**Kick-off: warehouse shelf-lifting drive unit**

A warehouse operator wants a low drive unit that runs under shelf pods, lifts one and carries it to a picker. It orders 20,000 units a year and reopens the price every year. This is a middle-priced product: cost counts in every piece, but a stopped unit blocks an aisle.

- **Pods:** 1 m square, up to 600 kg, centre of mass up to 1.0 m above the floor. The flat steel underside stands at 220 mm, with 800 mm free between the legs. Carried legs clear a level floor by 20 mm. Pods sometimes settle, so full load must also lift from the lowest position.
- **Movement:** 1.3 m/s with a full pod. The unit turns on the spot within a 1,080 mm circle, and can do so without turning the pod. Lifting takes at most 2.5 s, a quarter turn of a full pod 3.5 s.
- **Safety:** ISO 3691-4. Stop buttons at both ends; an emergency stop takes at most 1.2 m and doesn't rely on software.
- **Floor:** concrete with 3 mm steps and 5 mm hollows over the unit's length; dust, occasional drips, 5 to 35 °C.
- **Guidance:** code stickers at the centre of each floor cell and under the centre of each pod.
- **Charging:** existing posts, 48 V, 30 A. The head is 46 wide, 32 high and 70 mm long and floats sideways, with two sprung contacts 18 mm apart, 122 mm above the floor. It pushes with up to 200 N. Units arrive within 15 mm of its centreline. Two hours' work per charge.
- **Service:** at most 130 kg. Site staff change wear parts and dead batteries with hand tools.

We machine, mould, bend sheet, weld and assemble in house. Regular suppliers cover castings, forgings, extrusions, pressings, sintered parts, gears, springs, rubber, heat treatment, coatings, electronics and standard drive parts.

**Design reasoning**

**What 600 kg asks in a 220 mm gap**

I set the lowered height at 197.7 mm and the stroke at 50 mm, so the top reaches 247.7 mm and the pod rises 27.7 mm. With about 30 kg of table and carrier, the lift carries 630 × 9.81 = 6.2 kN. The whole train weighs about 715 kg. Three cases size the unit: a full-load start from the bottom, an emergency stop with a tall pod, and drive wheels standing in a hollow.

**Four supports on an uneven floor**

Two drive wheels at mid-length let the unit spin about its centre, and a swivel caster at each end steadies it. On a rigid frame, a hollow would unload the drive wheels. Sprung wheels would need springs that suit both an empty unit and a full one. I split the chassis instead. The front casting has both wheels and one caster; the rear one has the other caster and hangs on a cross hinge that lies, lengthwise, 20 mm from the axle. A 5 mm hollow asks about 1.4° of the hinge, which has ±2°. Two springs of about 105 N add 2 × 105 × 140 / 430 = 68 N to the rear caster, which counts when the unit is empty.

The lift stands on both castings, at x = -165 and 205 mm. That puts about 1.3 kN of the load on each caster and 3.6 kN on the drive wheels, enough for grip, as 855 N of drive needs a friction of 0.24.

**Driving and stopping**

Each wheel has a 1.6 N m motor and a 15:1 reducer: 1.6 × 15 × 0.92 = 22 N m rated, 60 N m peak. Accelerating 715 kg at 1 m/s² with 140 N of rolling drag takes 855 N, or 32 N m a wheel. At 188 rpm the 152 mm wheels give 1.5 m/s.

A 2 N m spring-applied brake sits on each motor. Together they give 2 × 30 / 0.076 = 790 N, or 1.1 m/s². Larger brakes would stop the unit sooner, but would take more load off the trailing caster.

**Lifting around two cameras**

The codes lie at the centre, so one camera looks down there and one up. A central screw would need a bore of over 120 mm to pass round the feet of their housing. Four corner jacks would need four nuts and a drive to keep them in step.

I use two knee linkages with 60 mm arms, joined by tie links and pulled straight by one crank. At the bottom the knees are most bent, and the rod must pull about 2 × 6.2 × 50.4 / 32.5 = 19 kN, or 20 kN with its slope. The crank is then near dead centre, so this asks little torque. A screw pulling the knees would feel the full force there and need end stops. The crank's dead centres lie at 0 and 50.6 mm of lift, so an overrun meets nothing.

Lifting takes 6.2 kN × 50 mm = 310 J over 169° of crank. That is 105 N m on average and about 170 N m at the peak. The 220:1 gearmotor gives 300 N m and makes the stroke in 2.1 s.

The crank is overhung, so the rod can be fitted from its free end. The price is 20 × 57 / 23.5 = 49 kN on the nearer bearing. The pedestal is therefore ductile iron, and the crank runs in a needle bearing and a roller bearing, leaving the gearbox only torque. The knee shafts are 28 mm thick where the pivots are 20 mm, because the rod bends the front one in the middle; the rear one is the same piece.

The bent knees also push the carrier lengthwise, with 6.2 × 50.4 / 32.5 = 9.6 kN at the bottom. Track rollers in two pairs of lugs on the front casting run in slotted plates under the carrier. They keep the rise upright, yet let the carrier pitch with the hinge.

**Turning the pod separately**

A fixed lifting plate would swing the pod with every turn of the unit. The table therefore turns on a four-point slewing ring, 440 mm inside, which leaves the centre open. A gear of 232 teeth under its rim meshes with a 30-tooth pinion: 12 × 232 / 30 × 0.95 = 88 N m. A full pod has about 100 kg m², so a quarter turn takes 2.7 s before friction. Nothing electrical turns, so there is no slip ring.

**Pieces for 20,000 a year**

- Both chassis halves are gravity die cast in A356, which can be hardened to T6. Their bosses and beams draw upward; hinge and lift bores are cut afterwards.
- Carrier and turntable are pressure die cast in A380, with milled bearing seats.
- Lift arms and rod are forged in C45. Tie links and guide plates are laser cut.
- Motor housings are sawn from an extrusion, whose ears bolt to the chassis.
- Covers are 3.5 mm PC-ABS mouldings. The lip round the table opening and the ribs stiffen them.
- Wheels are grey iron with an injected polyurethane tyre, 7 mm thick at the tread.

Motors, reducers, brakes, bearings, casters, sensors and the battery are bought.

**Power, stopping and leads**

A 48 V, 20 Ah pack lies in the rear half; an iron ballast on the other side partly balances it. Each stop button opens two relay channels. Either one cuts the supply of the gate drivers and brakes, so the unit stops without software.

The charging funnel guides the post's head onto two pins. A wall of the front casting behind it takes the push: 200 N × 22.5 mm on a section of 52 × 7 mm makes only 11 MPa.

Leads run through screwed saddles and cross the hinge between two of them. Three go on to the carrier in free half loops with a radius of at least seven lead diameters.

**Building and repairing it**

The halves are pinned first, then come ballast, casters, springs and the bench-built wheel drives. Cameras, boards and battery follow, then the lift, carrier, slewing ring, table and covers. The rubber contact ring goes on last and hides the table screws, so reaching them costs a new ring.

The battery lies partly under the carrier, so with a dead pack the lift must rise first, and site staff have no workshop supply for that. The charged replacement pack therefore feeds the service socket from beside the unit, by an adapter lead, which isn't in the model yet. The lead needs a 15 A fuse and must close the new pack's enable loop. Raising the empty table takes 30 × 9.81 × 0.05 = 15 J, or 7 W over 2.1 s before losses; the fuse passes 15 × 48 = 720 W. The lift's brake holds it up once the lead is unplugged. The motor cap and rear cover then come off, and three screws free the pack.

**Check against the brief**

- Height: met, 197.7 mm under 220 mm.
- Leg clearance on a level floor: met, 27.7 mm less tyre squash, for 20 mm. Over a 5 mm hollow the pod tilts a little, and its lower legs sink by about 4 mm.
- Width: met, 690 mm between legs 800 mm apart. Turning circle: met, about 980 mm of 1,080 mm, over the stop buttons. Turning under a still pod: met, as the table turns endlessly.
- 600 kg from the lowest position: met by calculation; the crank needs 190 N m with friction, of 300 N m.
- Speed: met, 1.5 m/s for 1.3 m/s. Lift: met, 2.1 s plus short ramps, of 2.5 s. Quarter turn: about 3 s with friction, to be tested.
- Stop buttons at both ends, independent of software: met. Stopping distance: 1.5² / 2.2 + 0.06 = 1.08 m of 1.2 m, from full speed; to be tested.
- Pod's centre of mass at 1.0 m: the casters stay down. If drag raises braking to 1.35 m/s², the trailing caster keeps about 1.3 - 1.1 = 0.2 kN plus chassis weight. The leading caster sees about 1.3 + 1.1 = 2.4 kN plus chassis weight, against a 2.9 kN rating. This margin is thin; if the chassis adds over 0.5 kN, the casters must be stronger.
- Steps of 3 mm: met by calculation; the drive wheels, with about 4 kN on them, need 4 kN × 21 mm = 84 N m of their 120 N m peak. Hollows: met, 1.4° of 2°.
- Reading the codes: to be tested.
- Charging: about 25 mm of capture to each side covers the 15 mm only if units drive in 24 mm off-centre, where the port lies. The buyer must confirm that the posts allow this, or the port must move; 30 A to be tested.
- Two hours: 960 Wh allows a mean of 480 W; to be tested.
- Mass: met by estimate, 115 kg of 130 kg.
- Dust, drips and temperature: to be tested.
- ISO 3691-4: not shown. The one obstacle sensor looks only ahead and has no stated safety rating; the unit needs rated detection of people both ways, unless the buyer confirms a closed zone.
- Service with hand tools: met for wear parts, as nuts hold the wheels and casters and the contact ring peels off; a dead pack still waits for the adapter lead.
- Price: not costed.

The other weak spots are the heavily loaded crank bearing and the gearbox, which has only 2.5 mm of air in its floor trough. The bearing's life at 49 kN, and how far the gearbox sinks under load, have to be worked out before release.

design.py (build123d, millimetres) builds the pieces and their assembly, and ends with product, the parts list, where each made piece names the folder of its shop programs. Its other words: bodies: what moves as one, the first standing still; joins: how the copies of a body hold; joints: a tree, each at 0 in the pose drawn; after: joints that move first; stops: copies that meet at the end of a range; loops: pins that close a linkage; couples: gears, screws, belts and cables; rolls: how it runs on the floor; springs: their two ends; cables: drawn only; order: each copy with the way it comes from, and how far; show: about six seconds of the product at work; along: threaded on before the wire is fixed; carries: the load of its use; yearly: how many are made in a year; spec: the ratings, loads, sizes and flows of such a product; drives: what moves each axis; tools: tool points with their payload; unit: two parts of one bought reducer or screw. Part 1 of 5:

FILE: design.py
"""Low shelf-lifting drive unit, its lift raised. It drives toward +x, sensor end first, and backs onto its charger.

Front, rear, left and right are the castings' names: the front half (-x) has the drives and the charge port, and left is -y.
"""
from collections import namedtuple
from functools import cache
from math import acos, atan2, cos, degrees, hypot, pi, radians, sin, sqrt, tan

from build123d import *


def polar(radius, angle, about=(0, 0)):
    return about[0] + radius * cos(radians(angle)), about[1] + radius * sin(radians(angle))


def pitch_circle(radius, count, first=0, about=(0, 0)):
    return [polar(radius, first + 360 * k / count, about) for k in range(count)]


def slope(angle):
    return tan(radians(angle))


SIDES = LEFT, RIGHT = -1, 1
ENDS = FRONT, REAR = -1, 1

# Body
END_R, WIDTH, CORNER_R = 485, 690, 36
HEIGHT, STROKE = 197.7, 50
BELLY_Z, NOSE_Z, NOSE_RAMP = 16, 19, (-140, -165)
LEAN, BEVEL_Z, BEVEL = 2, 170, 33
ROOF_Z, ROOF_R, ROOF_FALL = 192, 300, 2
RIM_Z, END_RIM_Z = 67, 85
ARCH_RAMP, END_RAMP = (113, 140), (124, 143)
AXLE_Z, ARCH_R, ARCH_Y = 76, 79, 298
RIM_PAD_X, RIM_PAD_H = (82, 95), 1
SILL_NOTCH_Y, SILL_NOTCH = 148, (30, 22, 2)

# Covers
WALL, GAP, SEAM, OPENING_R, LIP_Z = 3.5, 0.5, 10, 305, 182
GILL_R, GILL_SLOT, GILL_END_R, GILL_Z, GILL_DEPTH = 112, 5, 165, (101, 162), 2.2
PLAQUE_X, SIDE_NOTCH_X, SIDE_NOTCH = (-314, -172), 245, (12, 24)
COVER_SCREW, WELL_Z, WELL_D = {FRONT: (-348, 53), REAR: (301, 158)}, 182, 12
LIMITER_D, LIMITER_L = 9, WALL + 0.1
SCOOP = {FRONT: [(-190, 288, 0), (-300, 78, 0), (-456, 78, 16), (-436, 152, 40), (-320, 236, 400)],
         REAR: [(371, 266, 0), (371, 169, 8), (428, 91, 8), (452, 91, 8), (428, 184, 300)]}
SCOOP_R, SCOOP_FALL = {FRONT: 345, REAR: 400}, {FRONT: 4.5, REAR: 6}
ARROWS = {FRONT: [(180, 328, 17), (94, 316, 8), (-94, 316, 8)], REAR: [(0, 328, 17)]}  # bearing, radius, size
SPRUE_SEAT_D = 10  # the sprue stands on a flat in the large arrow, whose label hides its scar
DECK_FIELD = [(140, 293, 6), (165, 317, 8), (331, 317, 10), (356, 293, 10), (356, 186, 6), (313, 191, 15), (275, 178, 6), (220, 252, 250)]
COVER_RIB_X, COVER_RIB_Y, COVER_RIB_Z, RIB_FILLET = (200, 320), 68, RIM_Z + 1, 0.9
PANEL_ANGLE, PANEL_X, PANEL_WALL, PANEL_TAPER, FLANGE_FILLET = 26.5, 464, 2.5, 12, 0.6
PANEL = [(-96, 85.5, 0), (-77, 67.5, 22), (98, 67.5, 0), (95, 174, 28)]  # across, height, corner radius
STOP_AT, STOP_HOLE = (62, 123), 22.3  # IEC 60947-5-1 mounting hole
BUTTONS, BUTTON_HOLE = [(9, 94), (32, 94), (55, 94)], 16.2
PANEL_FEET, PANEL_FOOT_Z, FOOT = [(448, -40), (448, 84)], (73, 132), (13, 3)  # the upper foot takes the blow on the stop button
NUMBER_T, NUMBER_SEAT = 1.2, 0.5
DOOR = [(95.5, 85.5, 0), (76.5, 67.5, 22), (-101, 67.5, 0), (-99, 161, 6), (94, 161, 10)]
DOOR_SCREW, DOOR_SEAT_X, DOOR_NOTCH = (-92, 154), 465, (126, 115)
DOOR_TONGUES, TONGUE_DEPTH, INSERT_D = (-70, 40), 5.5, 5.6
PORT_Y, PORT_Z, PORT_TOP, PORT_W = 24, 122, 159, (108, 100)
THROAT, THROAT_X, CHARGE_PITCH, FUNNEL_WALL = (52, 38), (-432, -416), 18, 3
FUNNEL_HOLES = [(0, 83, 16), (-24, 150, 8), (24, 150, 8)]  # across, height, diameter at the throat: the sill's notch and two holes in the hood
NOTCH_END_X, NOTCH_END_D = -458.5, 12  # the sill's notch ends in a land of 1 mm, not in a feather edge
BACKSTOP_X, BACKSTOP_T, BACKSTOP_W, BACKSTOP_Z = -395, 7, 52, (99.5, 144)  # the casting's wall that takes the docking force, and its milled part
FUNNEL_SCREW, FUNNEL_BOSS, FUNNEL_INSERT, FUNNEL_RIB = (21, 14.5), 12.5, (6.4, 9.5), 1.8
LUG_REACH, LUG_BARREL = 16, (5.6, 6)  # DIN 46234 ring terminal
BEZEL_W, BEZEL_X, BEZEL_T, LENS_Z, EMITTER_Z = 73, 429, 3, 157, 123
BEZEL = [(BEZEL_X, 1 - BEZEL_W / 2, 10), (END_R, -BEZEL_W / 2), (END_R, BEZEL_W / 2), (BEZEL_X, BEZEL_W / 2 - 1, 10)]
LIGHT_BAR = [(7, 110, 0), (33, 110, 5), (33, 135, 0), (29.5, 135, 0), (29.5, 113.5, 1.5), (7, 113.5, 0)]
LENS_D, LENS_X, LENS_FLARE = 13, 474, 56
EMITTERS, EMITTER_X, EMITTER_FLOOR, EMITTER_MOUTH = [(8, (14, 11)), (-8, (9, 6))], 476, (34, 13), (43, 115, 137)  # the mouth: width, sill and brow
SENSOR_X, SENSOR_FACE_X, SENSOR_Z, SENSOR_EAR_X, BRACKET_T = 434, 472, 116, (463, 466), 3
HOOD_WALL, HOOD_GAP, GLASS_T, LAMP_FIELD = 2.5, 0.2, 1.1, (-35, 35, 107, 138)
SENSOR_FEET = [(410, -32), (410, 14)]
SENSOR_SCREWS, BEZEL_SCREWS = [(s * 12, 135) for s in SIDES], [(s * 29, 155) for s in SIDES]

# Castings
FLOOR, RIB, RIB_Z, DRAFT, STOCK, BASE_STOCK = 6, 3.5, 55, 1.5, 0.5, 1
BEAM, MAIN_BEAM, BED_BEAM, LOW_BEAM_Z, BEAM_Z, HIGH_BEAM_Z, CRADLE_L = 7, 11, 22, 60, 66, 78, 48
CRANK_BEAM_Y, LIFT_ROOM = -30, 2.5  # the beam beside the crank, and the air under the lift's gearbox in the floor's trough
BED_CORES = [(-206, 86, LOW_BEAM_Z), (-206, -4, LOW_BEAM_Z), (-216, 132, LOW_BEAM_Z), (-216, -132, LOW_BEAM_Z), (-138, 88, 49)]
SPLIT_X, SPLIT_GAP, TONGUE = 82, 6, (160, 88)
HINGE_X, HINGE_Z, HINGE_D, HINGE_SWING = -20, 42, 16, 2
ARM_Y, ARM_W, ARM_TIP, ARM_TOP, ARM_FACED = 112.5, 35, -40, 62, 32
TUNNEL_W, TUNNEL_FACED, TUNNEL_Z, CHEEK = 38, 38.5, 65.6, 6.5
MOUTH_X, SHUT_OFF = SPLIT_X + 2.5, 4  # the foot of the tunnels' mouths; the lean of edges along which a tool's halves shut
LEAST_SHUT_OFF = 3  # that lean where an opening must stay narrow
HINGE_BUSH = (22, 28, 3, 9)  # outside, flange, flange thickness, length: ISO 2795
TAB_X, TAB_Y, TAB_Z, LEDGE_Z = 104, (143, 169), 30, 34.4
SPRING_AT, SPRING_Z, SPRING_D, SPRING_WIRE, SPRING_FITTED, SPRING_FREE = (120, 155), 42, 28, 3, 40, 50
BAR_ANGLE, BAR_HOLES, BAR_Z, BAR_W, BAR_T = 25, (56, 100), 90, 26, 8
CASTER_AT = {FRONT: (-410, -65), REAR: (410, 65)}
CASTER_R, CASTER_TRAIL, CASTER_SEAT_Z, DOME_Z, STEM_HOLE = 36, 19, 106, 112, 20.5
CAMERA_RECESS, CAMERA_FLARE, CAMERA_Z, CAMERA_HOLE = (140, 148), 37, 65, 46
CAMERA_EAR, HOUSING_EAR, CAMERA_BOX = 30, 52, (78, 86, 70)
BALLAST = [(335, -24, 12), (452, -24, 12), (416, -192, 12), (335, -192, 12)]
BALLAST_Z, BALLAST_SCREWS = 74, [(380, -70), (372, -150)]
BATTERY_AT, BATTERY, BATTERY_Z = (226, 256), (212, 148, 100), 29
BATTERY_FEET, BATTERY_FOOT_Z = [(BATTERY_AT[0] + a * 116, BATTERY_AT[1] + b * 52) for a in SIDES for b in SIDES], 40
BATTERY_PIN, *BATTERY_SCREWS = BATTERY_FEET  # no driver reaches the foot under the carrier, so it drops over a pin
CONTACTOR_AT, CONTACTOR_EAR, CONTACTOR_Z = (120, 0), 29, 36
RESISTOR, RESISTOR_AT, RESISTOR_Z, STANDOFF = (26, 46, 22), (-364, 259), 40, 80
WIRE_SADDLE, WIRE_SADDLE_AT, WIRE_SADDLE_T = (40, 22), 10, 3  # opening, its distance from the screw, foot
WIRE_POSTS = {FRONT: {"cross": (-324, CRANK_BEAM_Y, 119, 90), "door": (-340, 280, 114, 0), "motor": (-212, 280, 114, 180), "guide": (-212, -122, 66, 0),
                      "left hinge": (-40, -100, 99, 180), "right hinge": (-40, 100, 99, 180)},
              REAR: {"left shaft": (165, -125, 78, 0), "right shaft": (165, 125, 78, 0), "left end": (305, -125, 80, 0), "right end": (305, 125, 80, 0),
                     "loop": (275, -312, 97, 0)}}  # x, y, top and the saddle's heading
DRAIN_D, DRAINS = 6.5, {FRONT: [(-195, -290), (-195, 290), (-305, -8), (-280, -8), (110, 56)], REAR: [(320, -260), (365, 225), (262, 45)]}  # the mill clamps through them

# Boards: size, places, and the plugs on each
BOARD_Z, BOARD_T, BOARD_EDGE = 34, 1.6, 5
SERVO_BOARD, SERVO_AT = (70, 100), {"left": (-135, -262), "right": (-135, 262), "lift": (-271, -90), "turn": (134, -255)}
MAIN_BOARD, MAIN_AT = (100, 100), (-272, -258)
POWER_BOARD, POWER_AT = (76, 136), (-384, 152)
BRIDGE, BRIDGE_AT, GAP_PAD = (42, 22), (10.5, 20), 1.5  # each motor bridge sheds its heat through a gap pad into a plinth of the casting
SERVO_PLUGS = {"power": (-15, 43), "motor": (BRIDGE_AT[0], 41), "bus": (-14.5, -44), "feedback": (9.5, -44), "switch": (25, -34)}
POWER_PLUGS = {"battery": (-14, 58), "contactor": (14, 58), "right": (-4, 42), "turn": (-4, 31), "lift": (-4, 20), "left": (-4, 9), "service": (-31, 41), "resistor": (27, -4),
               "thermal": (13, -3), "pack": (-22, -62), "rear stop": (-9.5, -62), "coil": (2, -62), "front stop": (18, -61.5), "logic": (16, -53)}
MAIN_PLUGS = {"logic": (-25, 43), "right": (0, 43), "lift": (20, 43), "turn": (37, 32), "left": (37, 22), "floor camera": (38, 12), "pod camera": (38, 2),
              "sensor": (38, -8), "raised": (38, -18), "lowered": (38, -28), "rear panel": (10, 32), "front panel": (-34, 32)}
LID_POST, LID_WALL, LID_PLAY, LID_COLLAR, LID_FILLET = 30, 1.5, 0.5, 2, 0.8
LID_SLOTS = {"power": 9, "motor": 9, "bus": 6, "feedback": 6, "switch": 5}

# Wheel drive; stations are distances from the middle plane
WHEEL_R, WHEEL_W, WHEEL_AT, RIM_R, DISH_R, HUB_R, HUB_W, WEB_W = 76, 36, 304, 55, 47, 27, 29.5, 22
TREAD, FLANK = 7, 5  # the iron rim reaches out under the tyre
AXLE_D, AXLE_THREAD, AXLE_KEY = 35, 30, (10, 8, 22)  # DIN 6885 key
PULLER_R, WEB_HOLE_R, WHEEL_TURN = 40, 35, -15
MOTOR_W, MOTOR_CHAMFER, MOTOR_AT, MOTOR_L = 105, 15, 185, 90
STATOR_D, MOTOR_BORE, STATOR_SEAT, REDUCER_SEAT, TIE_R = 90, 87, 49, 25, 56
EAR_X, EAR_T, EAR_SCREWS, EAR_DOWEL = 67, 12, (198, 262), 230
SHIELD_T, SHIELD_HUB, END_COVER_L, BRAKE_L, BRAKE_SCREW_R, ENCODER_SCREW_R = 6, 12, 30, 18, 30, 19
BRAKE_PILOT, BRAKE_BORE, BRAKE_HUB = 22, 24.2, (24, 13)  # the brake centres in the end shield, the encoder in the brake
REAR_BEARING, FRONT_BEARING = (12, 28, 8), (15, 32, 9)  # 6001 and 6002
TAIL_SEAT = (REAR_BEARING[1] + 0.02, REAR_BEARING[2] + 1)  # both outer rings slide in H7 seats; a wave spring behind the 6001 preloads the pair
ROTOR_SHAFT = [(10.02, 154, 183), (12.01, 183, 191), (16, 191, 200), (20, 200, 204), (17.03, 204, 250), (15.01, 250, 259), (11.98, 259, 276)]
SUN_FLAT, WHEEL_RATIO, REDUCER_FLANGE = 4.5, 15, 12

# Lift: two knees, tied together and pulled straight by a crank
PIVOT_X, PIVOT_Z, UPPER_Z = {FRONT: -165, REAR: 205}, 50, 115
LINK, SHAFT_D, BUSH_D, EYE_R, BARREL, LEG_W, LEG_T, LEGS = 60, 20, 23, 18, 136, 20, 20, (-52, 31)
KNEE_D, KNEE_BUSH_D, KNEE_EYE_R = 28, 32, 21
SADDLE_Y, SADDLE_FACE, SHAFT_L, SHAFT_SEAT, SHAFT_FLAT = 88, 70, 212, 7, 22
TIE_Y, TIE_T, TIE_W, TIE_EYE, TIE_EYE_R = 63, 8, 18, 16, 16.5
CRANK_X, CRANK_Z, THROW, ROD = -280, 78, 15.5, 150  # the crank turns all round: its dead centres lie at 0 and 50.6 mm of lift
ROD_T, ROD_W, BIG_END_R, ROD_DRAFT = 14, 20, 23, 5
ROD_BLEND, ROD_FILLET, PIN_FILLET = 35, 8, 2  # the shank's flanks and faces run into the eyes, the crank's pin into its web
WEB_Y, WEB_T, WEB_R, CRANK_L, CRANK_KEY, CRANK_KEY_AT = 14.5, 5.5, 29, 110, (8, 7, 50), 83
PEDESTAL_Y, PEDESTAL_W, PEDESTAL_R, PEDESTAL_FLAT, PEDESTAL_Z, PEDESTAL_EAR = 15, 55, 52, 48, 62, 68
PEDESTAL_BOLT_Y, PEDESTAL_DOWEL_Y, GEARBOX_SCREW_R, GEARBOX_PILOT = 26, 42, 42.5, 70
NEEDLE, ROLLER, BIG_END = (50, 62, 25), (30, 62, 16), (25, 33, 20)  # NK 50/25 and NUP 206 carry the pull of the rod's NK 25/20; the gearbox gives torque only
NEEDLE_AT, ROLLER_AT, CRANK_GROOVE = 6, 34, (28.6, 1.6)  # DIN 471 groove
SEAL_W, SEAL_LIP, SEAL_BACK, WEB_SEAL_D = 4, 1, 2, 66  # lip seals close the big end on both sides and the pedestal round the web; the gearbox closes its other end
NIPPLE_THREAD, ROD_NIPPLE_R, NIPPLE_AT = (6, 5.5), 24.6, NEEDLE_AT + NEEDLE[2] / 2  # DIN 71412 nipples feed the grooves of both needle bearings
ROD_NIPPLE_ANGLE = 50  # from the shank: here the pull bends the eye least
GUIDE_X, GUIDE_Y, GUIDE_Z, GUIDE_PIN_D = -188, 165, 106, 12
LUG_TOP, LUG_GAP, LUG_T, LUG_W, LUG_DRAFT = 124, 24, 6, (44, 72), 0.8
GUIDE_ROLLER, GUIDE_WASHER, OVERTRAVEL = (32, 14, 15), (38, 3.8, 23), 3  # NATV 12: diameter, tread, width; the washer: diameter, thickness, hub
PITCH_SLIDE = (0.7, 0.9)  # what the chassis hinge adds to the guides' travel, lowered and raised
PLATE_W, PLATE_T, PLATE_Z, PLATE_SCREW = 64, 15, (30, 140), 26
SWITCH_Z, SWITCH_X, SWITCH_L, SWITCH_GAP, HOME_BOSS, FLAG = 76, 21, 30, 1, 4, (12, 4)

# Carrier and turntable; heights are those of the lowered lift
TABLE_R, TABLE_Z, TABLE_RIM_Z, TABLE_T, DECK = 299, 194.5, 186, 5.5, 4.5
PAD_R, PAD_FIELDS, PAD_FIRST = (240, 296), 12, 7
DISC_R, DISC_FLAT_R, DISC_MOUTH, DISC_THROAT = 238.5, 192, (77, 186), (61, 168)
DISC_SEAT_Z, DISC_SCREWS, DISC_HOLES = 190.5, [polar(213, a) for a in (180, 46, -46)], [polar(213, a) for a in (145, -145)]
DISC_BOSS_Z, WINDOW = 176, (132, 3)  # the home switch reads the three uneven bosses; the window keeps hands out of the lift
SKIRT_R, SKIRT_Z, SKIRT_GAP, SKIRT_FILLET = 300, (136, 185), 10, 1.5
SKIRT_SLOT_RUN, DISC_SLOT_RUN = 1.5, 1  # radial slots under the screw heads take up the scatter of the shrinkage
CARRIER_R, CARRIER_Z, CARRIER_RIB_Z, SOCKET_ROOM = (172, 290), 159, 141, 4  # two ribs stand back over the wheel motors' sockets
SLEW_R, SLEW_Z, SLEW_H = (220, 240, 260), 161, 22
INNER_SCREWS, OUTER_SCREWS, GEAR_SCREWS = pitch_circle(229, 12), pitch_circle(251, 12), pitch_circle(274, 12, 15)
GEAR_BORE_R, TABLE_PILOT, PILOT_PLAY = 265, 4, 0.05  # a ring of lugs under the table centres both the bearing and the gear
LOOP_POST = (275, -228, UPPER_Z + 1)  # the saddle that hangs from the carrier
SKIRT_SCREWS, HOME_AT = pitch_circle(284, 8, 22.5), polar(211, -45)
UPPER_SEAT_Z, PLATE_SEAT_Z, CARRIER_DRAINS = 135, 147, pitch_circle(268, 6, 45)
MODULE, RING_TEETH, PINION_TEETH, RING_W, PINION_W, BACKLASH = 2.5, 232, 30, 16, 19, 0.2
PINION_ANGLE, PINION_Z, PINION_BORE, PINION_KEY = -48, 165, 16, (5, 5, 16)
PINION_AT = polar(MODULE * (RING_TEETH + PINION_TEETH) / 2, PINION_ANGLE)
TURN_FLANGE_Z, TURN_PILOT, TURN_SCREW_R, TURN_MOTOR_R = 153, 50, 35, 44
CAP = [(112, -262, 0), (163, -321, 8), (333, -321, 10), (356, -294, 10), (356, -178, 8), (291, -178, 10), (230, -136, 0)]
CAP_WALL, CAP_R, CAP_GAP, CAP_SCREW = WALL, 302, 4, (273, -261)

# Threads and heads, ISO 261, 4762 and 7380
PITCH = {3: 0.5, 4: 0.7, 5: 0.8, 6: 1, 8: 1.25, 10: 1.5, 12: 1.75, 20: 2.5}
TAP_DRILL = {3: 2.5, 4: 3.3, 5: 4.2, 6: 5, 8: 6.8, 10: 8.5, 12: 10.2}
CLEAR = {3: 3.4, 4: 4.5, 5: 5.5, 6: 6.6, 8: 9, 12: 13.5}
CAP_HEAD = {3: (5.5, 2.5), 4: (7, 3), 5: (8.5, 4), 6: (10, 5), 8: (13, 6), 12: (18, 10)}
BUTTON_HEAD = {3: (5.7, 2), 4: (7.6, 2.5), 5: (9.5, 3), 6: (10.5, 4), 8: (14, 5)}
DOWEL_L, MOTOR_DOWEL, PLATE_DOWEL, PEDESTAL_DOWEL, LEAD_IN = {6: 16, 8: 18, 10: 24}, 6, 8, 10, 0.5
SEAT_FIT, BIG_END_FIT, BUSH_FIT, DOWEL_FIT = 0.02, 0.01, 0.05, 0.015  # interference of bearing seats (N7), the rod's (K6), bushes and dowels (m6)
JOURNAL_FIT = 0.03  # the lift's shafts are ground to the middle of f7, for ISO 3547 bushes in H7 seats
RACEWAY_FIT = 0.005  # the crank's raceways are ground to h5, which leaves the big end 0.018 to 0.031 of clearance
KNURL = 0.1  # inserts in plastic are plain at the mean diameter of a knurl whose crests stand 0.3 over the hole

# Places that follow from the sizes
KNEE_RISE = (UPPER_Z + STROKE - PIVOT_Z) / 2
KNEE_OUT, KNEE_Z = sqrt(LINK ** 2 - KNEE_RISE ** 2), PIVOT_Z + KNEE_RISE
KNEE_ANGLE = degrees(atan2(KNEE_OUT, KNEE_RISE))
KNEE_X = {end: x + KNEE_OUT for end, x in PIVOT_X.items()}
PIVOT_JOURNAL, KNEE_JOURNAL = SHAFT_D - JOURNAL_FIT, KNEE_D - JOURNAL_FIT


def crank_angle(lift):
    rise = (UPPER_Z + lift - PIVOT_Z) / 2
    x, z = PIVOT_X[FRONT] + sqrt(LINK ** 2 - rise ** 2) - CRANK_X, PIVOT_Z + rise - CRANK_Z
    return degrees(atan2(z, x) + acos((x ** 2 + z ** 2 + THROW ** 2 - ROD ** 2) / (2 * hypot(x, z) * THROW)))


CRANK_ANGLE, CRANK_SWING = crank_angle(STROKE), crank_angle(STROKE) - crank_angle(0)
CRANK_PIN = polar(THROW, CRANK_ANGLE, (CRANK_X, CRANK_Z))
ROD_ANGLE = degrees(atan2(KNEE_Z - CRANK_PIN[1], KNEE_X[FRONT] - CRANK_PIN[0]))
CRANK_PIN_L, TIE_L, GEAR_SEAT_Z, POST_Z = 2 * WEB_Y, PIVOT_X[REAR] - PIVOT_X[FRONT], SLEW_Z + SLEW_H, WELL_Z - STANDOFF
HINGE_GRIP, GUIDE_GRIP = TUNNEL_W + 2 * CHEEK, LUG_GAP + 2 * LUG_T + 1.5
FUNNEL_SCREWS = [(PORT_Y + a * FUNNEL_SCREW[0], PORT_Z + b * FUNNEL_SCREW[1]) for a in SIDES for b in SIDES]
CRADLE_AT = SADDLE_Y - SADDLE_FACE + BASE_STOCK - BEAM / 2
SWITCH_NUT_Y = GUIDE_Y + LUG_GAP / 2 + LUG_T + (LUG_TOP + 6 - SWITCH_Z) * slope(LUG_DRAFT)
PINION_PHASE = 180 + 180 / PINION_TEETH + PINION_ANGLE * (1 + RING_TEETH / PINION_TEETH)
TURN_SCREWS = pitch_circle(TURN_SCREW_R, 4, PINION_ANGLE + 45, PINION_AT)


def both(*places):
    """The places on the left side, then on the right."""
    return [(x, s * y) for s in SIDES for x, y in places]


def board_holes(size, at=(0, 0)):
    return [(at[0] + a * (size[0] / 2 - BOARD_EDGE), at[1] + b * (size[1] / 2 - BOARD_EDGE)) for a in SIDES for b in SIDES]


def panel_bearing(end, hand=1):
    return hand * PANEL_ANGLE + (180 if end == FRONT else 0)


def panel_feet(end):
    return [polar(hypot(x, y), degrees(atan2(y, x)) + panel_bearing(end)) for x, y in PANEL_FEET]


BAR_SCREWS = both(*[polar(-run, BAR_ANGLE, SPRING_AT) for run in BAR_HOLES])
MOTOR_SCREWS = both(*[(e * EAR_X, y) for e in ENDS for y in EAR_SCREWS])
MOTOR_DOWELS = both(*[(e * EAR_X, EAR_DOWEL) for e in ENDS])
PEDESTAL_BOLTS = [(CRANK_X + e * PEDESTAL_EAR, PEDESTAL_BOLT_Y) for e in ENDS]
SADDLES = {end: both((x, SADDLE_Y)) for end, x in PIVOT_X.items()}
PLATE_SCREWS, PLATE_DOWELS = both(*[(GUIDE_X + e * PLATE_SCREW, GUIDE_Y) for e in ENDS]), both((GUIDE_X, GUIDE_Y))
FRONT_BOARD_SCREWS = [p for k in ("left", "right", "lift") for p in board_holes(SERVO_BOARD, SERVO_AT[k])] + board_holes(MAIN_BOARD, MAIN_AT) + board_holes(POWER_BOARD, POWER_AT)
REAR_BOARD_SCREWS = board_holes(SERVO_BOARD, SERVO_AT["turn"])
LID_POSTS = [p for at in SERVO_AT.values() for p in board_holes(SERVO_BOARD, at)[::3]]
PLINTHS = {end: [(x + BRIDGE_AT[0], y + BRIDGE_AT[1]) for x, y in SERVO_AT.values() if end * x > 0] for end in ENDS}
RESISTOR_SCREWS = pitch_circle(CONTACTOR_EAR, 2, 90, RESISTOR_AT)

# Faced and tapped bosses of the castings
Posts = namedtuple("Posts", "name places top d thread depth")
POSTS = {
    FRONT: [Posts("wheel drives", MOTOR_SCREWS, AXLE_Z, 17, 8, 16),
            Posts("spring bars", BAR_SCREWS, BAR_Z, 17, 8, 15),
            Posts("pedestal", PEDESTAL_BOLTS, PEDESTAL_Z, 26, 12, 24),
            Posts("cover", both(COVER_SCREW[FRONT])[:1], POST_Z, 13, 6, 13),
            *[Posts("panel", [at], z, 13, 5, 11) for at, z in zip(panel_feet(FRONT), PANEL_FOOT_Z)],
            Posts("camera housing", [(e * HOUSING_EAR, 0) for e in ENDS], CAMERA_Z + 1, 11, 5, 10),
            Posts("floor camera", both((0, CAMERA_EAR)), CAMERA_Z + 9, 9, 4, 9),
            Posts("contactor", both((CONTACTOR_AT[0], CONTACTOR_EAR)), CONTACTOR_Z, 11, 5, 11),
            Posts("braking resistor", RESISTOR_SCREWS, RESISTOR_Z, 11, 5, 11),
            *[Posts("wire saddles", [(x, y)], top, 9, 4, 9) for x, y, top, _ in WIRE_POSTS[FRONT].values()],
            Posts("boards", FRONT_BOARD_SCREWS, BOARD_Z, 7, 3, 8)],
    REAR: [Posts("cover", both(COVER_SCREW[REAR]), POST_Z, 13, 6, 13),
           Posts("battery", BATTERY_SCREWS, BATTERY_FOOT_Z, 13, 6, 13),
           *[Posts("panel", [at], z, 13, 5, 11) for at, z in zip(panel_feet(REAR), PANEL_FOOT_Z)],
           Posts("sensor", SENSOR_FEET, SENSOR_Z, 13, 5, 12),
           *[Posts("wire saddles", [(x, y)], top, 9, 4, 9) for x, y, top, _ in WIRE_POSTS[REAR].values()],
           Posts("board", REAR_BOARD_SCREWS, BOARD_Z, 7, 3, 8)]}
DOWELS = {FRONT: [(at, AXLE_Z, MOTOR_DOWEL) for at in MOTOR_DOWELS] + [((x, PEDESTAL_DOWEL_Y), PEDESTAL_Z, PEDESTAL_DOWEL) for x, _ in PEDESTAL_BOLTS],
          REAR: [(BATTERY_PIN, BATTERY_FOOT_Z, MOTOR_DOWEL)]}

CUT, KEEP = Mode.SUBTRACT, Mode.INTERSECT
ON = (Align.CENTER, Align.CENTER, Align.MIN)


# ---------------------------------------------------------------- Features

def contour(corners, inset=0):
    """Lines and arcs through corners (u, v, radius), set in all round by inset."""
    points = [Vector(c[0], c[1]) for c in corners]
    hand = 1 if sum(a.cross(b).Z for a, b in zip(points, points[1:] + points[:1])) > 0 else -1
    bends = []
    for k, corner in enumerate(corners):
        before, after = (points[k] - points[k - 1]).normalized(), (points[(k + 1) % len(points)] - points[k]).normalized()
        turn = atan2(before.cross(after).Z, before.dot(after)) * hand
        inward = Vector(0, 0, hand).cross(before + after).normalized()
        at = points[k] + inward * (inset / cos(turn / 2))
        way = 1 if turn > 0 else -1
        radius = max(corner[2] - way * inset, 0.5) if len(corner) > 2 and corner[2] else 0
        run = radius * tan(abs(turn) / 2)
        bends.append((at - before * run, at + inward * (way * radius * (1 / cos(turn / 2) - 1)), at + after * run, radius))
    edges = []
    for k, (start, middle, end, radius) in enumerate(bends):
        edges.append(Edge.make_line(bends[k - 1][2], start))
        if radius:
            edges.append(Edge.make_three_point_arc(start, middle, end))
    return edges


def outline(corners, inset=0):
    return Face(Wire(contour(corners, inset)))


def lofted(sections):
    """A ruled loft through like contours, whose faces stay true planes and cones."""
    faces = [Face(Wire(sections[0])), Face(Wire(sections[-1]))]
    for lower, upper in zip(sections, sections[1:]):
        for a, b in zip(lower, upper):
            if a.geom_type == GeomType.LINE:
                faces.append(Face(Wire.make_polygon([a @ 0, a @ 1, b @ 1, b @ 0])))
            elif (b.arc_center - a.arc_center).cross(axis := (a @ 0 - a.arc_center).cross(a % 0).normalized()).length < 1e-6:
                faces.append(Face.revolve(Edge.make_line(a @ 0, b @ 0), degrees(a.length / a.radius), Axis(a.arc_center, axis)))
            else:
                faces.append(Face.make_surface_from_curves(a, b))
    return Solid(Shell(faces))


def rect(u0, u1, v0, v1, radius=0):
    return [(u0, v0, radius), (u1, v0, radius), (u1, v1, radius), (u0, v1, radius)]


def centred(size, radius=0, at=(0, 0)):
    return rect(at[0] - size[0] / 2, at[0] + size[0] / 2, at[1] - size[1] / 2, at[1] + size[1] / 2, radius)


def flipped(corners, u=1, v=1):
    return [(u * c[0], v * c[1], *c[2:]) for c in corners]


def pad(corners, start, end, draft=0, inset=0, plane=Plane.XY):
    """An outline extruded along the plane's normal; it narrows from start to end by the draft."""
    if draft:
        sections = [(start, inset), (end, inset + abs(end - start) * slope(draft))]
        return lofted([[plane.offset(level).location * edge for edge in contour(corners, step)] for level, step in sections])
    with BuildPart() as feature:
        extrude(plane.offset(start).location * outline(corners, inset), amount=end - start, dir=plane.z_dir)
    return feature.part


def turned(profile, at=(0, 0)):
    """A profile (radius, z, corner radius) revolved about an upright axis."""
    with BuildPart() as feature:
        revolve(Plane.XZ.location * outline(profile), Axis.Z)
    return feature.part.moved(Location((*at, 0))) if any(at) else feature.part


def boss(at, root, tip, d, draft=DRAFT):
    """A round boss or core pin, d across at its tip."""
    return turned([(0, root), (d / 2 + abs(tip - root) * slope(draft), root), (d / 2, tip), (0, tip)], at)


def ring_rib(radius, root, tip, width=RIB, at=(0, 0), draft=3):
    grow = abs(tip - root) * slope(draft)
    return turned([(radius - width / 2 - grow, root), (radius + width / 2 + grow, root), (radius + width / 2, tip), (radius - width / 2, tip)], at)


def rib(a, b, root, tip, width=RIB, draft=DRAFT):
    across = degrees(atan2(b[1] - a[1], b[0] - a[0])) + 90
    corners = [polar(width / 2, across, a), polar(-width / 2, across, a), polar(-width / 2, across, b), polar(width / 2, across, b)]
    return pad(corners, tip, root, -draft)


def bore(at, z0, z1, d):
    return boss(at, z0, z1, d, 0)


def cross_bore(x, z, y0, y1, d):
    return Solid.make_cylinder(d / 2, abs(y1 - y0), Plane((x, min(y0, y1), z), x_dir=(0, 0, 1), z_dir=(0, 1, 0)))


def bush_seat(x, z, y0, y1, d):
    """A cross bore with a lead-in at each mouth."""
    low, high, r = min(y0, y1), max(y0, y1), d / 2
    profile = [(0, low), (r + LEAD_IN, low), (r, low + LEAD_IN), (r, high - LEAD_IN), (r + LEAD_IN, high), (0, high)]
    return Plane((x, 0, z), x_dir=(0, 0, 1), z_dir=(0, 1, 0)).location * turned(profile)


def end_bore(at, x0, x1, d, draft=0):
    return Plane.YZ.location * boss(at, x0, x1, d, draft)


def tapped(at, top, d, depth):
    """A blind thread from above; the tap drill runs two pitches further."""
    floor, core = top - depth - 2 * PITCH[d], TAP_DRILL[d] / 2
    return turned([(0, top + 2), (d / 2, top + 2), (d / 2, top - depth), (core, top - depth), (core, floor), (0, floor)], at)


def core_pin(at, top, d, depth):
    """The cast hole that the tap drill of a blind thread opens up."""
    return boss(at, top + 2, top - depth - PITCH[d], TAP_DRILL[d] - 0.2 - 2 * (depth + 4) * slope(1), 1)


def milled(a, b, d, z0, z1):
    """What an end mill of diameter d takes between a and b."""
    with BuildPart() as feature:
        with BuildSketch(Plane.XY.offset(z0)):
            SlotCenterPoint(((a[0] + b[0]) / 2, (a[1] + b[1]) / 2), b, d)
        extrude(amount=z1 - z0)
    return feature.part


def radial_slot(at, d, run, z0, z1):
    """A screw slot that points at the turning axis: a ring of them keeps a moulding centred however it shrinks."""
    return milled(*[polar(s * run / 2, degrees(atan2(at[1], at[0])), at) for s in SIDES], d, z0, z1)


def gear_outline(teeth):
    """Involute spur teeth of 20 degrees, the first on +x."""
    pitch_r = MODULE * teeth / 2
    base_r, root_r, tip_r = pitch_r * cos(radians(20)), pitch_r - 1.25 * MODULE, pitch_r + MODULE

    def half(r):
        pressure = acos(min(base_r / r, 1))
        return degrees((pi * MODULE / 2 - BACKLASH) / (2 * pitch_r) + slope(20) - radians(20) - tan(pressure) + pressure)

    foot_r, edges = max(base_r, root_r), []
    for k in range(teeth):
        def point(r, hand, tooth=k):
            return polar(r, 360 * tooth / teeth + hand * half(r))
        for hand in SIDES:
            if foot_r > root_r:
                edges.append(Edge.make_line(point(root_r, hand), point(foot_r, hand)))
            edges.append(Edge.make_three_point_arc(point(foot_r, hand), point(pitch_r, hand), point(tip_r, hand)))
        edges.append(Edge.make_line(point(tip_r, -1), point(tip_r, 1)))
        edges.append(Edge.make_line(point(root_r, 1), point(root_r, -1, k + 1)))
    return Face(Wire(edges))


# ---------------------------------------------------------------- The body's skin

def plan(inset, z):
    """Two straight sides between two arcs about the turning axis."""
    side = WIDTH / 2 - CORNER_R
    centre = (sqrt((END_R - CORNER_R) ** 2 - side ** 2), side)
    bearing = degrees(atan2(side, centre[0]))
    corner = [polar(CORNER_R - inset, a, centre) for a in (bearing, (bearing + 90) / 2, 90)]
    half = [*[(x, -y) for x, y in corner[::-1]], (END_R - inset, 0), *corner, (-corner[2][0], corner[2][1])]
    edges = []
    for end in ENDS:
        points = [(end * x, end * y, z) for x, y in half]
        edges += [*[Edge.make_three_point_arc(*points[k:k + 3]) for k in (0, 2, 4)], Edge.make_line(*points[6:])]
    return edges


def lean(z):
    return (z - BELLY_Z) * slope(LEAN)


@cache
def skin(inset=0):
    """The solid body: leaning sides, a bevel and a crowned roof."""
    crease, top = BEVEL_Z - inset * slope((BEVEL + LEAN) / 2), ROOF_Z + 1 - inset
    with BuildPart() as body:
        add(lofted([plan(inset + lean(0), 0), plan(inset + lean(crease), crease), plan(inset + lean(crease) + (top - crease) * slope(BEVEL), top)]))
        add(above_cone(ROOF_R, ROOF_Z - inset, ROOF_FALL), mode=CUT)
    return body.part


def inner_skin(wall):
    """The room under a moulded wall; its crease between bevel and roof is rounded"""
    with BuildPart() as room:
        add(skin(wall))
        fillet(room.edges().filter_by_position(Axis.Z, (BEVEL_Z + ROOF_Z) / 2, ROOF_Z - wall), wall / 2)
    return room.part


def above_cone(radius, z, fall):
    """All that lies over a cone which passes through (radius, z) and falls outward."""
    inner, outer = 100, END_R + 40
    return turned([(inner, z + (radius - inner) * slope(fall)), (outer, z - (outer - radius) * slope(fall)), (outer, 300), (inner, 300)]).rotate(Axis.Z, 90)


def roof_z(radius):
    return ROOF_Z - (radius - ROOF_R) * slope(ROOF_FALL)


def layer(region, outer, inner):
    """What lies in the region between two depths under the skin."""
    with BuildPart() as feature:
        add(region)
        add(skin(outer), mode=KEEP)
        add(skin(inner), mode=CUT)
    return feature.part


@cache
def below_rim(lift=0):
    """All under the line between castings and covers, which rises at the wheels and the ends."""
    far = END_R + 120
    side = [(far, -80), (far, RIM_Z), (ARCH_RAMP[1], RIM_Z, 30), (ARCH_RAMP[0], AXLE_Z, 30)]
    side += [(RIM_PAD_X[1] + 1, AXLE_Z), *[(x, AXLE_Z + RIM_PAD_H) for x in RIM_PAD_X[::-1]], (RIM_PAD_X[0] - 1, AXLE_Z)]
    end = [(far, -80), (far, RIM_Z), (END_RAMP[1], RIM_Z, 22), (END_RAMP[0], END_RIM_Z)]
    with BuildPart() as body:
        add(pad(side + flipped(side, -1)[::-1], -far, far, inset=-lift, plane=Plane.XZ))
        add(pad(end + flipped(end, -1)[::-1], -far, far, inset=-lift, plane=Plane.YZ))
    return body.part


def arches(grow=0):
    return [cross_bore(0, AXLE_Z, s * ARCH_Y, s * END_R, 2 * (ARCH_R + grow)) for s in SIDES]


# ---------------------------------------------------------------- Chassis

def tub():
    """The room inside the chassis' rim."""
    return lofted([plan(5.9, BELLY_Z + FLOOR), plan(4.9, 100)])


@cache
def within_covers():
    """Beams run into the rim; all that stands higher keeps clear of the covers."""
    return skin(WALL + GAP) + lofted([plan(3 + lean(z), z) for z in (BELLY_Z, BEAM_Z + GAP)])


def under_nose(lift=0):
    far = END_R + 120
    return pad([(NOSE_RAMP[0], -40), (NOSE_RAMP[0], BELLY_Z + lift), (NOSE_RAMP[1], NOSE_Z + lift), (-far, NOSE_Z + lift), (-far, -40)], -far, far, plane=Plane.XZ)


def caster_well(end, grow=0):
    top = CASTER_SEAT_Z - BASE_STOCK + grow * (DOME_Z - CASTER_SEAT_Z + 2 * BASE_STOCK) / FLOOR
    return turned([(0, 10), (64 + grow, 10), (62 + grow, 72, 30 + grow), (46 + grow, top, 8 + grow), (0, top)], CASTER_AT[end])


def caster_bay(end, grow=0):
    """It joins the caster's well squarely to the rim."""
    x, y = CASTER_AT[end]
    bay = pad(rect(hypot(x, y), END_R + 20, -38, 38), 10, END_RIM_Z - 1 - FLOOR + grow, DRAFT, -grow).rotate(Axis.Z, degrees(atan2(y, x)))
    return bay & skin(2 if grow else 5.4)


def plinths(end, grow=0):
    return [pad(centred(BRIDGE, 8, at), BOARD_Z - GAP_PAD - FLOOR + grow, 10, -5, FLOOR - grow - 1) for at in PLINTHS[end]]


def sill_notches(end):
    """Two shallow notches in the lower edge of each end."""
    x, z = end * sqrt(END_R ** 2 - SILL_NOTCH_Y ** 2), NOSE_Z if end == FRONT else BELLY_Z
    return [pad(centred(SILL_NOTCH, 3, at), z + SILL_NOTCH[2], z - 1, -20) for at in both((x, SILL_NOTCH_Y))]


def front_hollows(grow=0):
    """Open from below: caster well, camera recess, the tunnels for the hinge arms and the bridges' plinths."""
    flare = grow / cos(radians(CAMERA_FLARE)) + 6 * slope(CAMERA_FLARE)
    tunnels = [pad(rect(ARM_TIP - 10, SPLIT_X + 30, s * ARM_Y - TUNNEL_W / 2, s * ARM_Y + TUNNEL_W / 2, 6), 10, TUNNEL_Z + grow, DRAFT,
                   -grow * CHEEK / FLOOR - 6 * slope(DRAFT)) for s in SIDES]
    return [caster_well(FRONT, grow), pad(centred(CAMERA_RECESS), 10, CAMERA_Z - FLOOR + grow, CAMERA_FLARE, -flare), *tunnels, *plinths(FRONT, grow)]


def rear_hollows(grow=0):
    """Open from below: caster well, ballast recess, the ledges that the stop tabs meet and the bridge's plinth."""
    ledges = [pad(flipped(rect(SPLIT_X - 10, SPRING_AT[0] + 18, TAB_Y[0] - 5, TAB_Y[1] + 4, 6), v=s), 10, LEDGE_Z + grow * (SPRING_Z - LEDGE_Z) / FLOOR, 3, -grow) for s in SIDES]
    return [caster_well(REAR, grow), pad(BALLAST, 10, BALLAST_Z + grow, 2, -grow), *ledges, *plinths(REAR, grow)]


def stem_core(end):
    return boss(CASTER_AT[end], DOME_Z + 2, CASTER_SEAT_Z - 2, STEM_HOLE - 2, 3)


def drains(places, z):
    return [boss(at, z + 15, z - 1, DRAIN_D, 3) for at in places]


def post_cores(end):
    """The bosses and the lift's bed are cored from below"""
    posts = [p for p in POSTS[end] if p.thread > 4] + [Posts("saddles", SADDLES[end], PIVOT_Z - SHAFT_D / 2, 17, 8, 15)]
    cores = [boss(at, 10, p.top - p.depth - 3 * PITCH[p.thread] - 2.5, min(p.d - 7, 12)) for p in posts for at in p.places]
    cores += [boss(at, 10, z - DOWEL_L[d] - 1, 6) for at, z, d in DOWELS[end]]
    return cores + [boss((x, y), 10, z - 10, 10, 3) for x, y, z in BED_CORES if end == FRONT]


def hinge_cores():
    return [across(HINGE_X, 0, HINGE_Z, s) * boss((0, 0), WIDTH, ARM_Y - ARM_W, HINGE_BUSH[0] - 2.6, 1) for s in SIDES]


def base_pins(end):
    pins = [core_pin(at, p.top, p.thread, p.depth) for p in POSTS[end] if p.thread > 4 for at in p.places] + [core_pin(at, PIVOT_Z - SHAFT_D / 2, 8, 15) for at in SADDLES[end]]
    return pins + [core_pin(at, z, d, DOWEL_L[d] / 2 + 1) for at, z, d in DOWELS[end]]


def saddle(at, root, axis_z, d=17, width=BEAM, stock=BASE_STOCK, seat=8):
    """Two cradles and a screw boss for one end of a lift shaft."""
    way, (x, y), off = (1 if axis_z > root else -1), at, SADDLE_Y - SADDLE_FACE + stock - width / 2
    cradles = [rib((x - CRADLE_L / 2, y + s * off), (x + CRADLE_L / 2, y + s * off), root, axis_z - way, width, 1) for s in SIDES]
    return [*cradles, rib((x, y - off), (x, y + off), root, axis_z - way * 12, width), boss(at, root, axis_z - way * seat, d)]


def saddle_passes(x):
    """Ends of the 12 mm cutter's way along the cradles' thrust faces."""
    return [[(x + e * (EYE_R - 3), s * (SADDLE_FACE - 6)) for e in ENDS] for s in SIDES]


def tunnel_passes():
    return [((HINGE_X - 17, y), (SPLIT_X + 10, y)) for s in SIDES for y in (s * ARM_Y + k * (TUNNEL_FACED / 2 - 8) for k in SIDES)]


def arm_passes():
    return [((ARM_TIP - 10, y), (HINGE_X + 20, y)) for s in SIDES for y in (s * ARM_Y + k * (ARM_FACED / 2 + 8) for k in SIDES)]


def beam(a, b, top, width=BEAM):
    return rib(a, b, BELLY_Z + 4, top, width, 1)


def panel_buttress(end):
    """It ties the panel's tall post to the rim, and backs the panel's lower corner"""
    x, y = PANEL_FEET[1]
    steps = [rib((x, y), (END_R - 13, y), BELLY_Z + 4, RIB_Z), rib((x, y), (PANEL_X - PANEL_WALL - 0.5, y), BELLY_Z + 4, END_RIM_Z, 5, 1)]
    return [step.rotate(Axis.Z, panel_bearing(end)) for step in steps]

def backstop():
    """The wall behind the charge port, tied to the caster's dome and the lift's bed"""
    x = BACKSTOP_X + BACKSTOP_T / 2
    return [beam(*[(x, PORT_Y + s * BACKSTOP_W / 2) for s in SIDES], BACKSTOP_Z[1], BACKSTOP_T + 2 * BASE_STOCK),
            beam((x, PORT_Y), (x, CASTER_AT[FRONT][1]), BACKSTOP_Z[0] - 3), beam((x, PORT_Y), (PEDESTAL_BOLTS[0][0], PORT_Y), LOW_BEAM_Z, MAIN_BEAM)]


def backstop_passes():
    """Ends of the 10 mm cutter's way along both faces."""
    return [[(x, PORT_Y + s * (BACKSTOP_W / 2 + 1)) for s in SIDES] for x in (BACKSTOP_X - 5, BACKSTOP_X + BACKSTOP_T + 5)]


def lift_trough():
    return cross_bore(CRANK_X, CRANK_Z, -WEB_Y - 2, PEDESTAL_Y + PEDESTAL_W + LIFT_GEARBOX_L + 5, LIFT_GEARBOX_D + 2 * LIFT_ROOM)


def guide_lugs():
    side = [(GUIDE_X - LUG_W[1] / 2, BELLY_Z + 4), (GUIDE_X + LUG_W[1] / 2, BELLY_Z + 4), (GUIDE_X + LUG_W[0] / 2, LUG_TOP, 14), (GUIDE_X - LUG_W[0] / 2, LUG_TOP, 14)]
    with BuildPart() as lugs:
        add([rib((GUIDE_X - 50, y), (GUIDE_X + 50, y), BELLY_Z, LUG_TOP + 1, LUG_T + BASE_STOCK, LUG_DRAFT) for y in cheek_lines()])
        add(pad(side, -WIDTH, WIDTH, plane=Plane.XZ), mode=KEEP)
    return lugs.solids()


def cheek_lines():
    return [s * GUIDE_Y + k * (LUG_GAP + LUG_T - BASE_STOCK) / 2 for s in SIDES for k in SIDES]


def front_beams():
    """Cross beams lead the load to the wheels; long ones take the pull between crank and guide lugs"""
    (nose_x, _), (lift_x, _), side, knee_x = *PEDESTAL_BOLTS, WIDTH / 2, PIVOT_X[FRONT] + 45
    beams = [beam((-EAR_X, 8 - ARCH_Y), (-EAR_X, ARCH_Y - 8), BEAM_Z, MAIN_BEAM + 2), beam((knee_x, cheek_lines()[0]), (knee_x, cheek_lines()[-1]), LOW_BEAM_Z - 3, BEAM + 1),
             beam((lift_x, -side), (lift_x, side), LOW_BEAM_Z, BEAM + 1), beam((lift_x, -ARM_Y - 20), (lift_x, GUIDE_Y + 15), LOW_BEAM_Z, BED_BEAM),
             beam((nose_x + 8, -GUIDE_Y - 15), (nose_x + 8, side), LOW_BEAM_Z), beam((nose_x + 2, -104), (nose_x + 2, 82), LOW_BEAM_Z, BED_BEAM),
             beam((lift_x, CRANK_BEAM_Y), (nose_x - 20, CRANK_BEAM_Y), BEAM_Z, MAIN_BEAM), beam((nose_x, PEDESTAL_DOWEL_Y), (-END_R, PEDESTAL_DOWEL_Y + 45), LOW_BEAM_Z, MAIN_BEAM)]
    beams += [beam((-END_R if y < 0 else GUIDE_X, y), (-EAR_X, y), BEAM_Z, MAIN_BEAM if y < 0 else BEAM) for y in cheek_lines()]
    for s in SIDES:
        beams += [beam((EAR_X + 2, s * (ARM_Y + 20)), (EAR_X + 2, s * (ARCH_Y - 8)), BEAM_Z, MAIN_BEAM + 1), beam((-EAR_X, s * (ARCH_Y - 12)), (-100, s * side), RIB_Z),
                  beam((knee_x, s * (ARM_Y - 20)), (ARM_TIP, s * (ARM_Y - 20)), BEAM_Z, MAIN_BEAM), beam((lift_x, s * (ARM_Y + 20)), (ARM_TIP, s * (ARM_Y + 20)), BEAM_Z, MAIN_BEAM),
                  beam((-EAR_X, s * ARM_Y), (ARM_TIP - 5, s * ARM_Y), BEAM_Z, TUNNEL_W), rib((SPLIT_X - 10, s * (ARM_Y - 23)), (SPLIT_X - 10, s * (ARM_Y + 23)), TUNNEL_Z + 1, HIGH_BEAM_Z, 14, 3)]
        beams += [beam((lift_x, s * SADDLE_Y + k * CRADLE_AT), (knee_x, s * SADDLE_Y + k * CRADLE_AT), PIVOT_Z - 1) for k in SIDES]
        beams.append(beam((lift_x - 10, s * (GUIDE_Y - 45)), (lift_x - 10, s * (GUIDE_Y + 25)), LOW_BEAM_Z, MAIN_BEAM + 4))
        beams.append(beam((lift_x, s * SADDLE_Y), (knee_x, s * SADDLE_Y), PIVOT_Z - 1, 2 * CRADLE_AT if s == RIGHT else BEAM))
    gusset_x = PIVOT_X[FRONT] - EYE_R - 4
    gusset = [(lift_x, -55), (gusset_x, 0), (gusset_x, SADDLE_FACE + 1), (gusset_x + 8, SADDLE_FACE + 1), (gusset_x + 8, SADDLE_Y), (lift_x, ARM_Y + 8)]
    return [*beams, pad(gusset, LOW_BEAM_Z, BELLY_Z + 4, -1)]


def within_mouths():
    """All that lies before the leaning mouths of the hinge tunnels"""
    side = [(-END_R, BELLY_Z), (MOUTH_X, BELLY_Z), (MOUTH_X - (HIGH_BEAM_Z - BELLY_Z) * slope(SHUT_OFF), HIGH_BEAM_Z), (-END_R, HIGH_BEAM_Z)]
    return pad(side, -sum(TAB_Y) / 2, sum(TAB_Y) / 2, plane=Plane.XZ)


@cache
def front_casting():
    root = BELLY_Z + 4
    reach = [(-END_R - 20, 400), (0, 400), (0, ARCH_Y - 1), (SPLIT_X, ARCH_Y - 1, 8), (SPLIT_X, TONGUE[1] - 4), (TONGUE[0], TONGUE[1] - 4, 20)]
    with BuildPart() as inside:
        add(front_hollows(FLOOR))
        add([*front_beams(), *guide_lugs(), *panel_buttress(FRONT), *backstop()])
        add([pad(centred((PLATE_W + 7, PLATE_T + 3), 1, at), PLATE_Z[0] - 3, BEAM_Z, -1) for at in PLATE_DOWELS], mode=CUT)  # room for the guide plates
        add([s for at in SADDLES[FRONT] for s in saddle(at, root, PIVOT_Z)])
        add([boss(at, root, p.top + BASE_STOCK, p.d) for p in POSTS[FRONT] for at in p.places] + [boss(at, root, z + BASE_STOCK, d + 9) for at, z, d in DOWELS[FRONT]])
        add([rib((SPLIT_X - 12, s * 74), (TONGUE[0] - 12, s * 74), root, 34, draft=3) for s in SIDES] + [rib((TONGUE[0] - 12, -76), (TONGUE[0] - 12, 76), root, 34, draft=3)])
        add(within_covers(), mode=KEEP)
    with BuildPart() as base:
        add(skin())
        add(below_rim(), mode=KEEP)
        add(tub().cut(under_nose(FLOOR)), mode=CUT)
        add([inside.part, caster_bay(FRONT, FLOOR)])
        add(pad(reach + flipped(reach, v=-1)[::-1], BELLY_Z, BACKSTOP_Z[1] + 1, DRAFT) + within_mouths(), mode=KEEP)
        add([pad(flipped(rect(EAR_X, TAB_X, *TAB_Y, 4), v=s), BELLY_Z, TAB_Z, 3) for s in SIDES])
        add([*front_hollows(), caster_bay(FRONT), stem_core(FRONT), *arches(), *post_cores(FRONT), *drains(DRAINS[FRONT], BELLY_Z), *base_pins(FRONT)], mode=CUT)
        add([under_nose(), lift_trough(), *sill_notches(FRONT)], mode=CUT)
        add([cross_bore(PIVOT_X[FRONT], PIVOT_Z, -SHAFT_L / 2 - 4, SHAFT_L / 2 + 4, SHAFT_D - 2 * BASE_STOCK), boss((0, 0), CAMERA_Z + 1, CAMERA_Z - FLOOR - 1, CAMERA_HOLE, 4)], mode=CUT)
    return base.part


def spot_face(posts):
    return 10 if posts.d < 8 else max(20, posts.d + 1)


def base_machining(end):
    """Cuts that both castings get: bosses, saddles, caster seat and hinge bore."""
    x, caster = PIVOT_X[end], CASTER_AT[end]
    faces = [bore(at, p.top, p.top + 12, spot_face(p)) for p in POSTS[end] for at in p.places]
    faces += [bore(caster, DOME_Z, DOME_Z + 2, 40), bore(caster, CASTER_SEAT_Z - 2, CASTER_SEAT_Z, 78), *[bore(at, z, z + 2, 20) for at, z, _ in DOWELS[end]]]
    faces += [milled(a, b, 12, PIVOT_Z - EYE_R - 1, PIVOT_Z + 1) for a, b in saddle_passes(x)]
    holes = [tapped(at, p.top, p.thread, p.depth) for p in POSTS[end] for at in p.places]
    holes += [tapped(at, PIVOT_Z - SHAFT_D / 2, 8, 15) for at in SADDLES[end]] + [bore(caster, CASTER_SEAT_Z - 2, DOME_Z + 2, STEM_HOLE)]
    holes += [bore(at, z - DOWEL_L[d] / 2 - 3, z + 1, d) for at, z, d in DOWELS[end]]
    lines = [cross_bore(x, PIVOT_Z, -SHAFT_L / 2 - 3, SHAFT_L / 2 + 3, SHAFT_D)]
    for s in SIDES:
        lines.append(cross_bore(HINGE_X, HINGE_Z, s * ARM_Y - 28, s * ARM_Y + 28, HINGE_D) if end == FRONT else
                     bush_seat(HINGE_X, HINGE_Z, s * ARM_Y - ARM_FACED / 2, s * ARM_Y + ARM_FACED / 2, HINGE_BUSH[0]))
    return faces, holes, lines


def make_front_base():
    with BuildPart() as base:
        add(front_casting())
        add([milled(a, b, 16, BELLY_Z - 1, HINGE_Z + 16) for a, b in tunnel_passes()], mode=CUT)
        add([milled(a, b, 10, BACKSTOP_Z[0], BACKSTOP_Z[1] + 1) for a, b in backstop_passes()], mode=CUT)
        add([end_bore(at, BACKSTOP_X - 1, BACKSTOP_X + BACKSTOP_T + 1, CLEAR[5]) for at in BACKSTOP_HOLES], mode=CUT)
        for cuts in base_machining(FRONT):
            add(cuts, mode=CUT)
        with Locations(*[(GUIDE_X, s * GUIDE_Y, GUIDE_Z - 20) for s in SIDES]):
            Box(LUG_W[1], LUG_GAP, 50, align=ON, mode=CUT)
        add([cross_bore(GUIDE_X, GUIDE_Z, s * GUIDE_Y - 25, s * GUIDE_Y + 25, GUIDE_PIN_D) for s in SIDES]
            + [cross_bore(GUIDE_X + e * SWITCH_X, SWITCH_Z, -GUIDE_Y - 25, -GUIDE_Y, 8) for e in ENDS], mode=CUT)
    return base.part


@cache
def rear_casting():
    root, edge, notch = BELLY_Z + 4, SPLIT_X + SPLIT_GAP, TONGUE[0] + SPLIT_GAP
    inner, outer, tray = ARM_Y - ARM_W / 2, ARM_Y + ARM_W / 2, 176
    reach = [(END_R + 20, 400), (40, 400), (40, ARCH_Y + 5), (edge, ARCH_Y + 5, 6), (edge, outer, 3), (ARM_TIP, outer, 9), (ARM_TIP, inner, 9), (notch, inner, 26)]
    room = [(END_R + 20, 400), (edge, 400), *reach[4:]]
    cross_x = 285
    beams = [beam((cross_x, -tray), (cross_x, tray), HIGH_BEAM_Z), *[beam((cross_x, y), (x, y), BEAM_Z) for x, y in ((335, -40), (335, -85), (365, 25), (365, 105))]]
    beams += [boss((BALLAST[0][0] - 2, 5 - outer), root, HIGH_BEAM_Z - 4, 30, 1), boss((335, tray), root, LOW_BEAM_Z, BEAM + 1, 1), beam((335, tray), (END_R, tray - 21), LOW_BEAM_Z)]
    waffle = []
    for s in SIDES:
        beams += [beam((edge + 3, s * tray), (335, s * tray), LOW_BEAM_Z), beam((edge + 2, s * (outer - 5)), (335 if s == LEFT else 395, s * (outer - 5)), HIGH_BEAM_Z - 4, MAIN_BEAM),
                  beam((HINGE_X + 35, s * (inner + 7)), (notch - 26, s * (inner + 7)), ARM_TOP, 10), beam((HINGE_X + 35, s * (outer - 7)), (edge + 5, s * (outer - 7)), ARM_TOP, 10),
                  beam((notch - 30, s * (inner + 6)), (PIVOT_X[REAR] - 25, s * (outer - 5)), ARM_TOP),
                  beam((edge + 2, s * (outer + 2)), (SPRING_AT[0] + 20, s * (outer + 2)), SPRING_Z - 1, MAIN_BEAM),
                  rib((cross_x, s * COVER_SCREW[REAR][1]), (COVER_SCREW[REAR][0], s * COVER_SCREW[REAR][1]), root, RIB_Z)]
        waffle += [((edge + 3, s * 256), (410, s * 256)), *[((x, s * tray), (x, s * WIDTH / 2)) for x in (180, 260)]]
    with BuildPart() as inside:
        add(rear_hollows(FLOOR))
        add(beams + panel_buttress(REAR) + [rib(a, b, root, BATTERY_Z - 1, draft=3) for a, b in waffle])
        add([s for at in SADDLES[REAR] for s in saddle(at, root, PIVOT_Z)])
        add([boss(at, root, p.top + BASE_STOCK, p.d) for p in POSTS[REAR] for at in p.places] + [boss(at, root, z + BASE_STOCK, d + 7) for at, z, d in DOWELS[REAR]])
        add([ring_rib(SPRING_D / 2 + 2.5, SPRING_Z - 1, SPRING_Z + 7, 3, at) for at in both(SPRING_AT)])
        add(within_covers(), mode=KEEP)
    with BuildPart() as base:
        add(skin())
        add(below_rim(), mode=KEEP)
        add(pad(rect(-100, notch + 20, -ARCH_Y, ARCH_Y), ARM_TOP, 100, -30), mode=CUT)
        add(tub() & pad(room + flipped(room, v=-1)[::-1], BELLY_Z, 110, -DRAFT, 6), mode=CUT)
        add(tub() & pad(rect(0, edge, ARCH_Y - 20, 400), BELLY_Z, 110, -DRAFT), mode=CUT)
        add(tub() & pad(rect(0, edge, -400, 20 - ARCH_Y), BELLY_Z, 110, -DRAFT), mode=CUT)
        add([inside.part, caster_bay(REAR, FLOOR)])
        add(pad(reach + flipped(reach, v=-1)[::-1], BELLY_Z, 140, DRAFT), mode=KEEP)
        add([*rear_hollows(), caster_bay(REAR), stem_core(REAR), *hinge_cores(), *arches(), *post_cores(REAR), *drains(DRAINS[REAR], BELLY_Z), *base_pins(REAR)], mode=CUT)
        add([cross_bore(PIVOT_X[REAR], PIVOT_Z, -SHAFT_L / 2 - 4, SHAFT_L / 2 + 4, SHAFT_D - 2 * BASE_STOCK), *sill_notches(REAR)], mode=CUT)
    return base.part


def make_rear_base():
    with BuildPart() as base:
        add(rear_casting())
        add([milled(a, b, 16, HINGE_Z - 16, ARM_TOP + 1) for a, b in arm_passes()], mode=CUT)
        for cuts in base_machining(REAR):
            add(cuts, mode=CUT)
        add([bore(at, BALLAST_Z - 1, BALLAST_Z + 9, CLEAR[8]) for at in BALLAST_SCREWS], mode=CUT)
    return base.part


def ballast_casting():
    return pad(BALLAST, BELLY_Z + 2, BALLAST_Z + 2.5, 2, 2.5)


def make_ballast():
    with BuildPart() as ballast:
        add(ballast_casting())
        split(bisect_by=Plane.XY.offset(BALLAST_Z), keep=Keep.BOTTOM)
        add([tapped(at, BALLAST_Z, 8, 18) for at in BALLAST_SCREWS], mode=CUT)
    return ballast.part


def pin_profile(d, grip):
    """A flat-headed pin; z = 0 is under the head."""
    r = d / 2 - 0.02
    return [(0, 3), (r + 2.5, 3), (r + 3, 2.5), (r + 3, 0), (r, 0), (r, -grip - 4), (r - 1, -grip - 5), (0, -grip - 5)]


def clevis_pin(d, grip, groove, clip):
    with BuildPart() as pin:
        add(turned(pin_profile(d, grip)))
        add(turned(rect(groove / 2, d, -grip - clip - 0.05, -grip)), mode=CUT)  # DIN 6799 groove
    return pin.part


def make_hinge_pin():
    return clevis_pin(HINGE_D, HINGE_GRIP, 12, 1.3)


def make_guide_pin():
    return clevis_pin(GUIDE_PIN_D, GUIDE_GRIP, 9, 1.1)
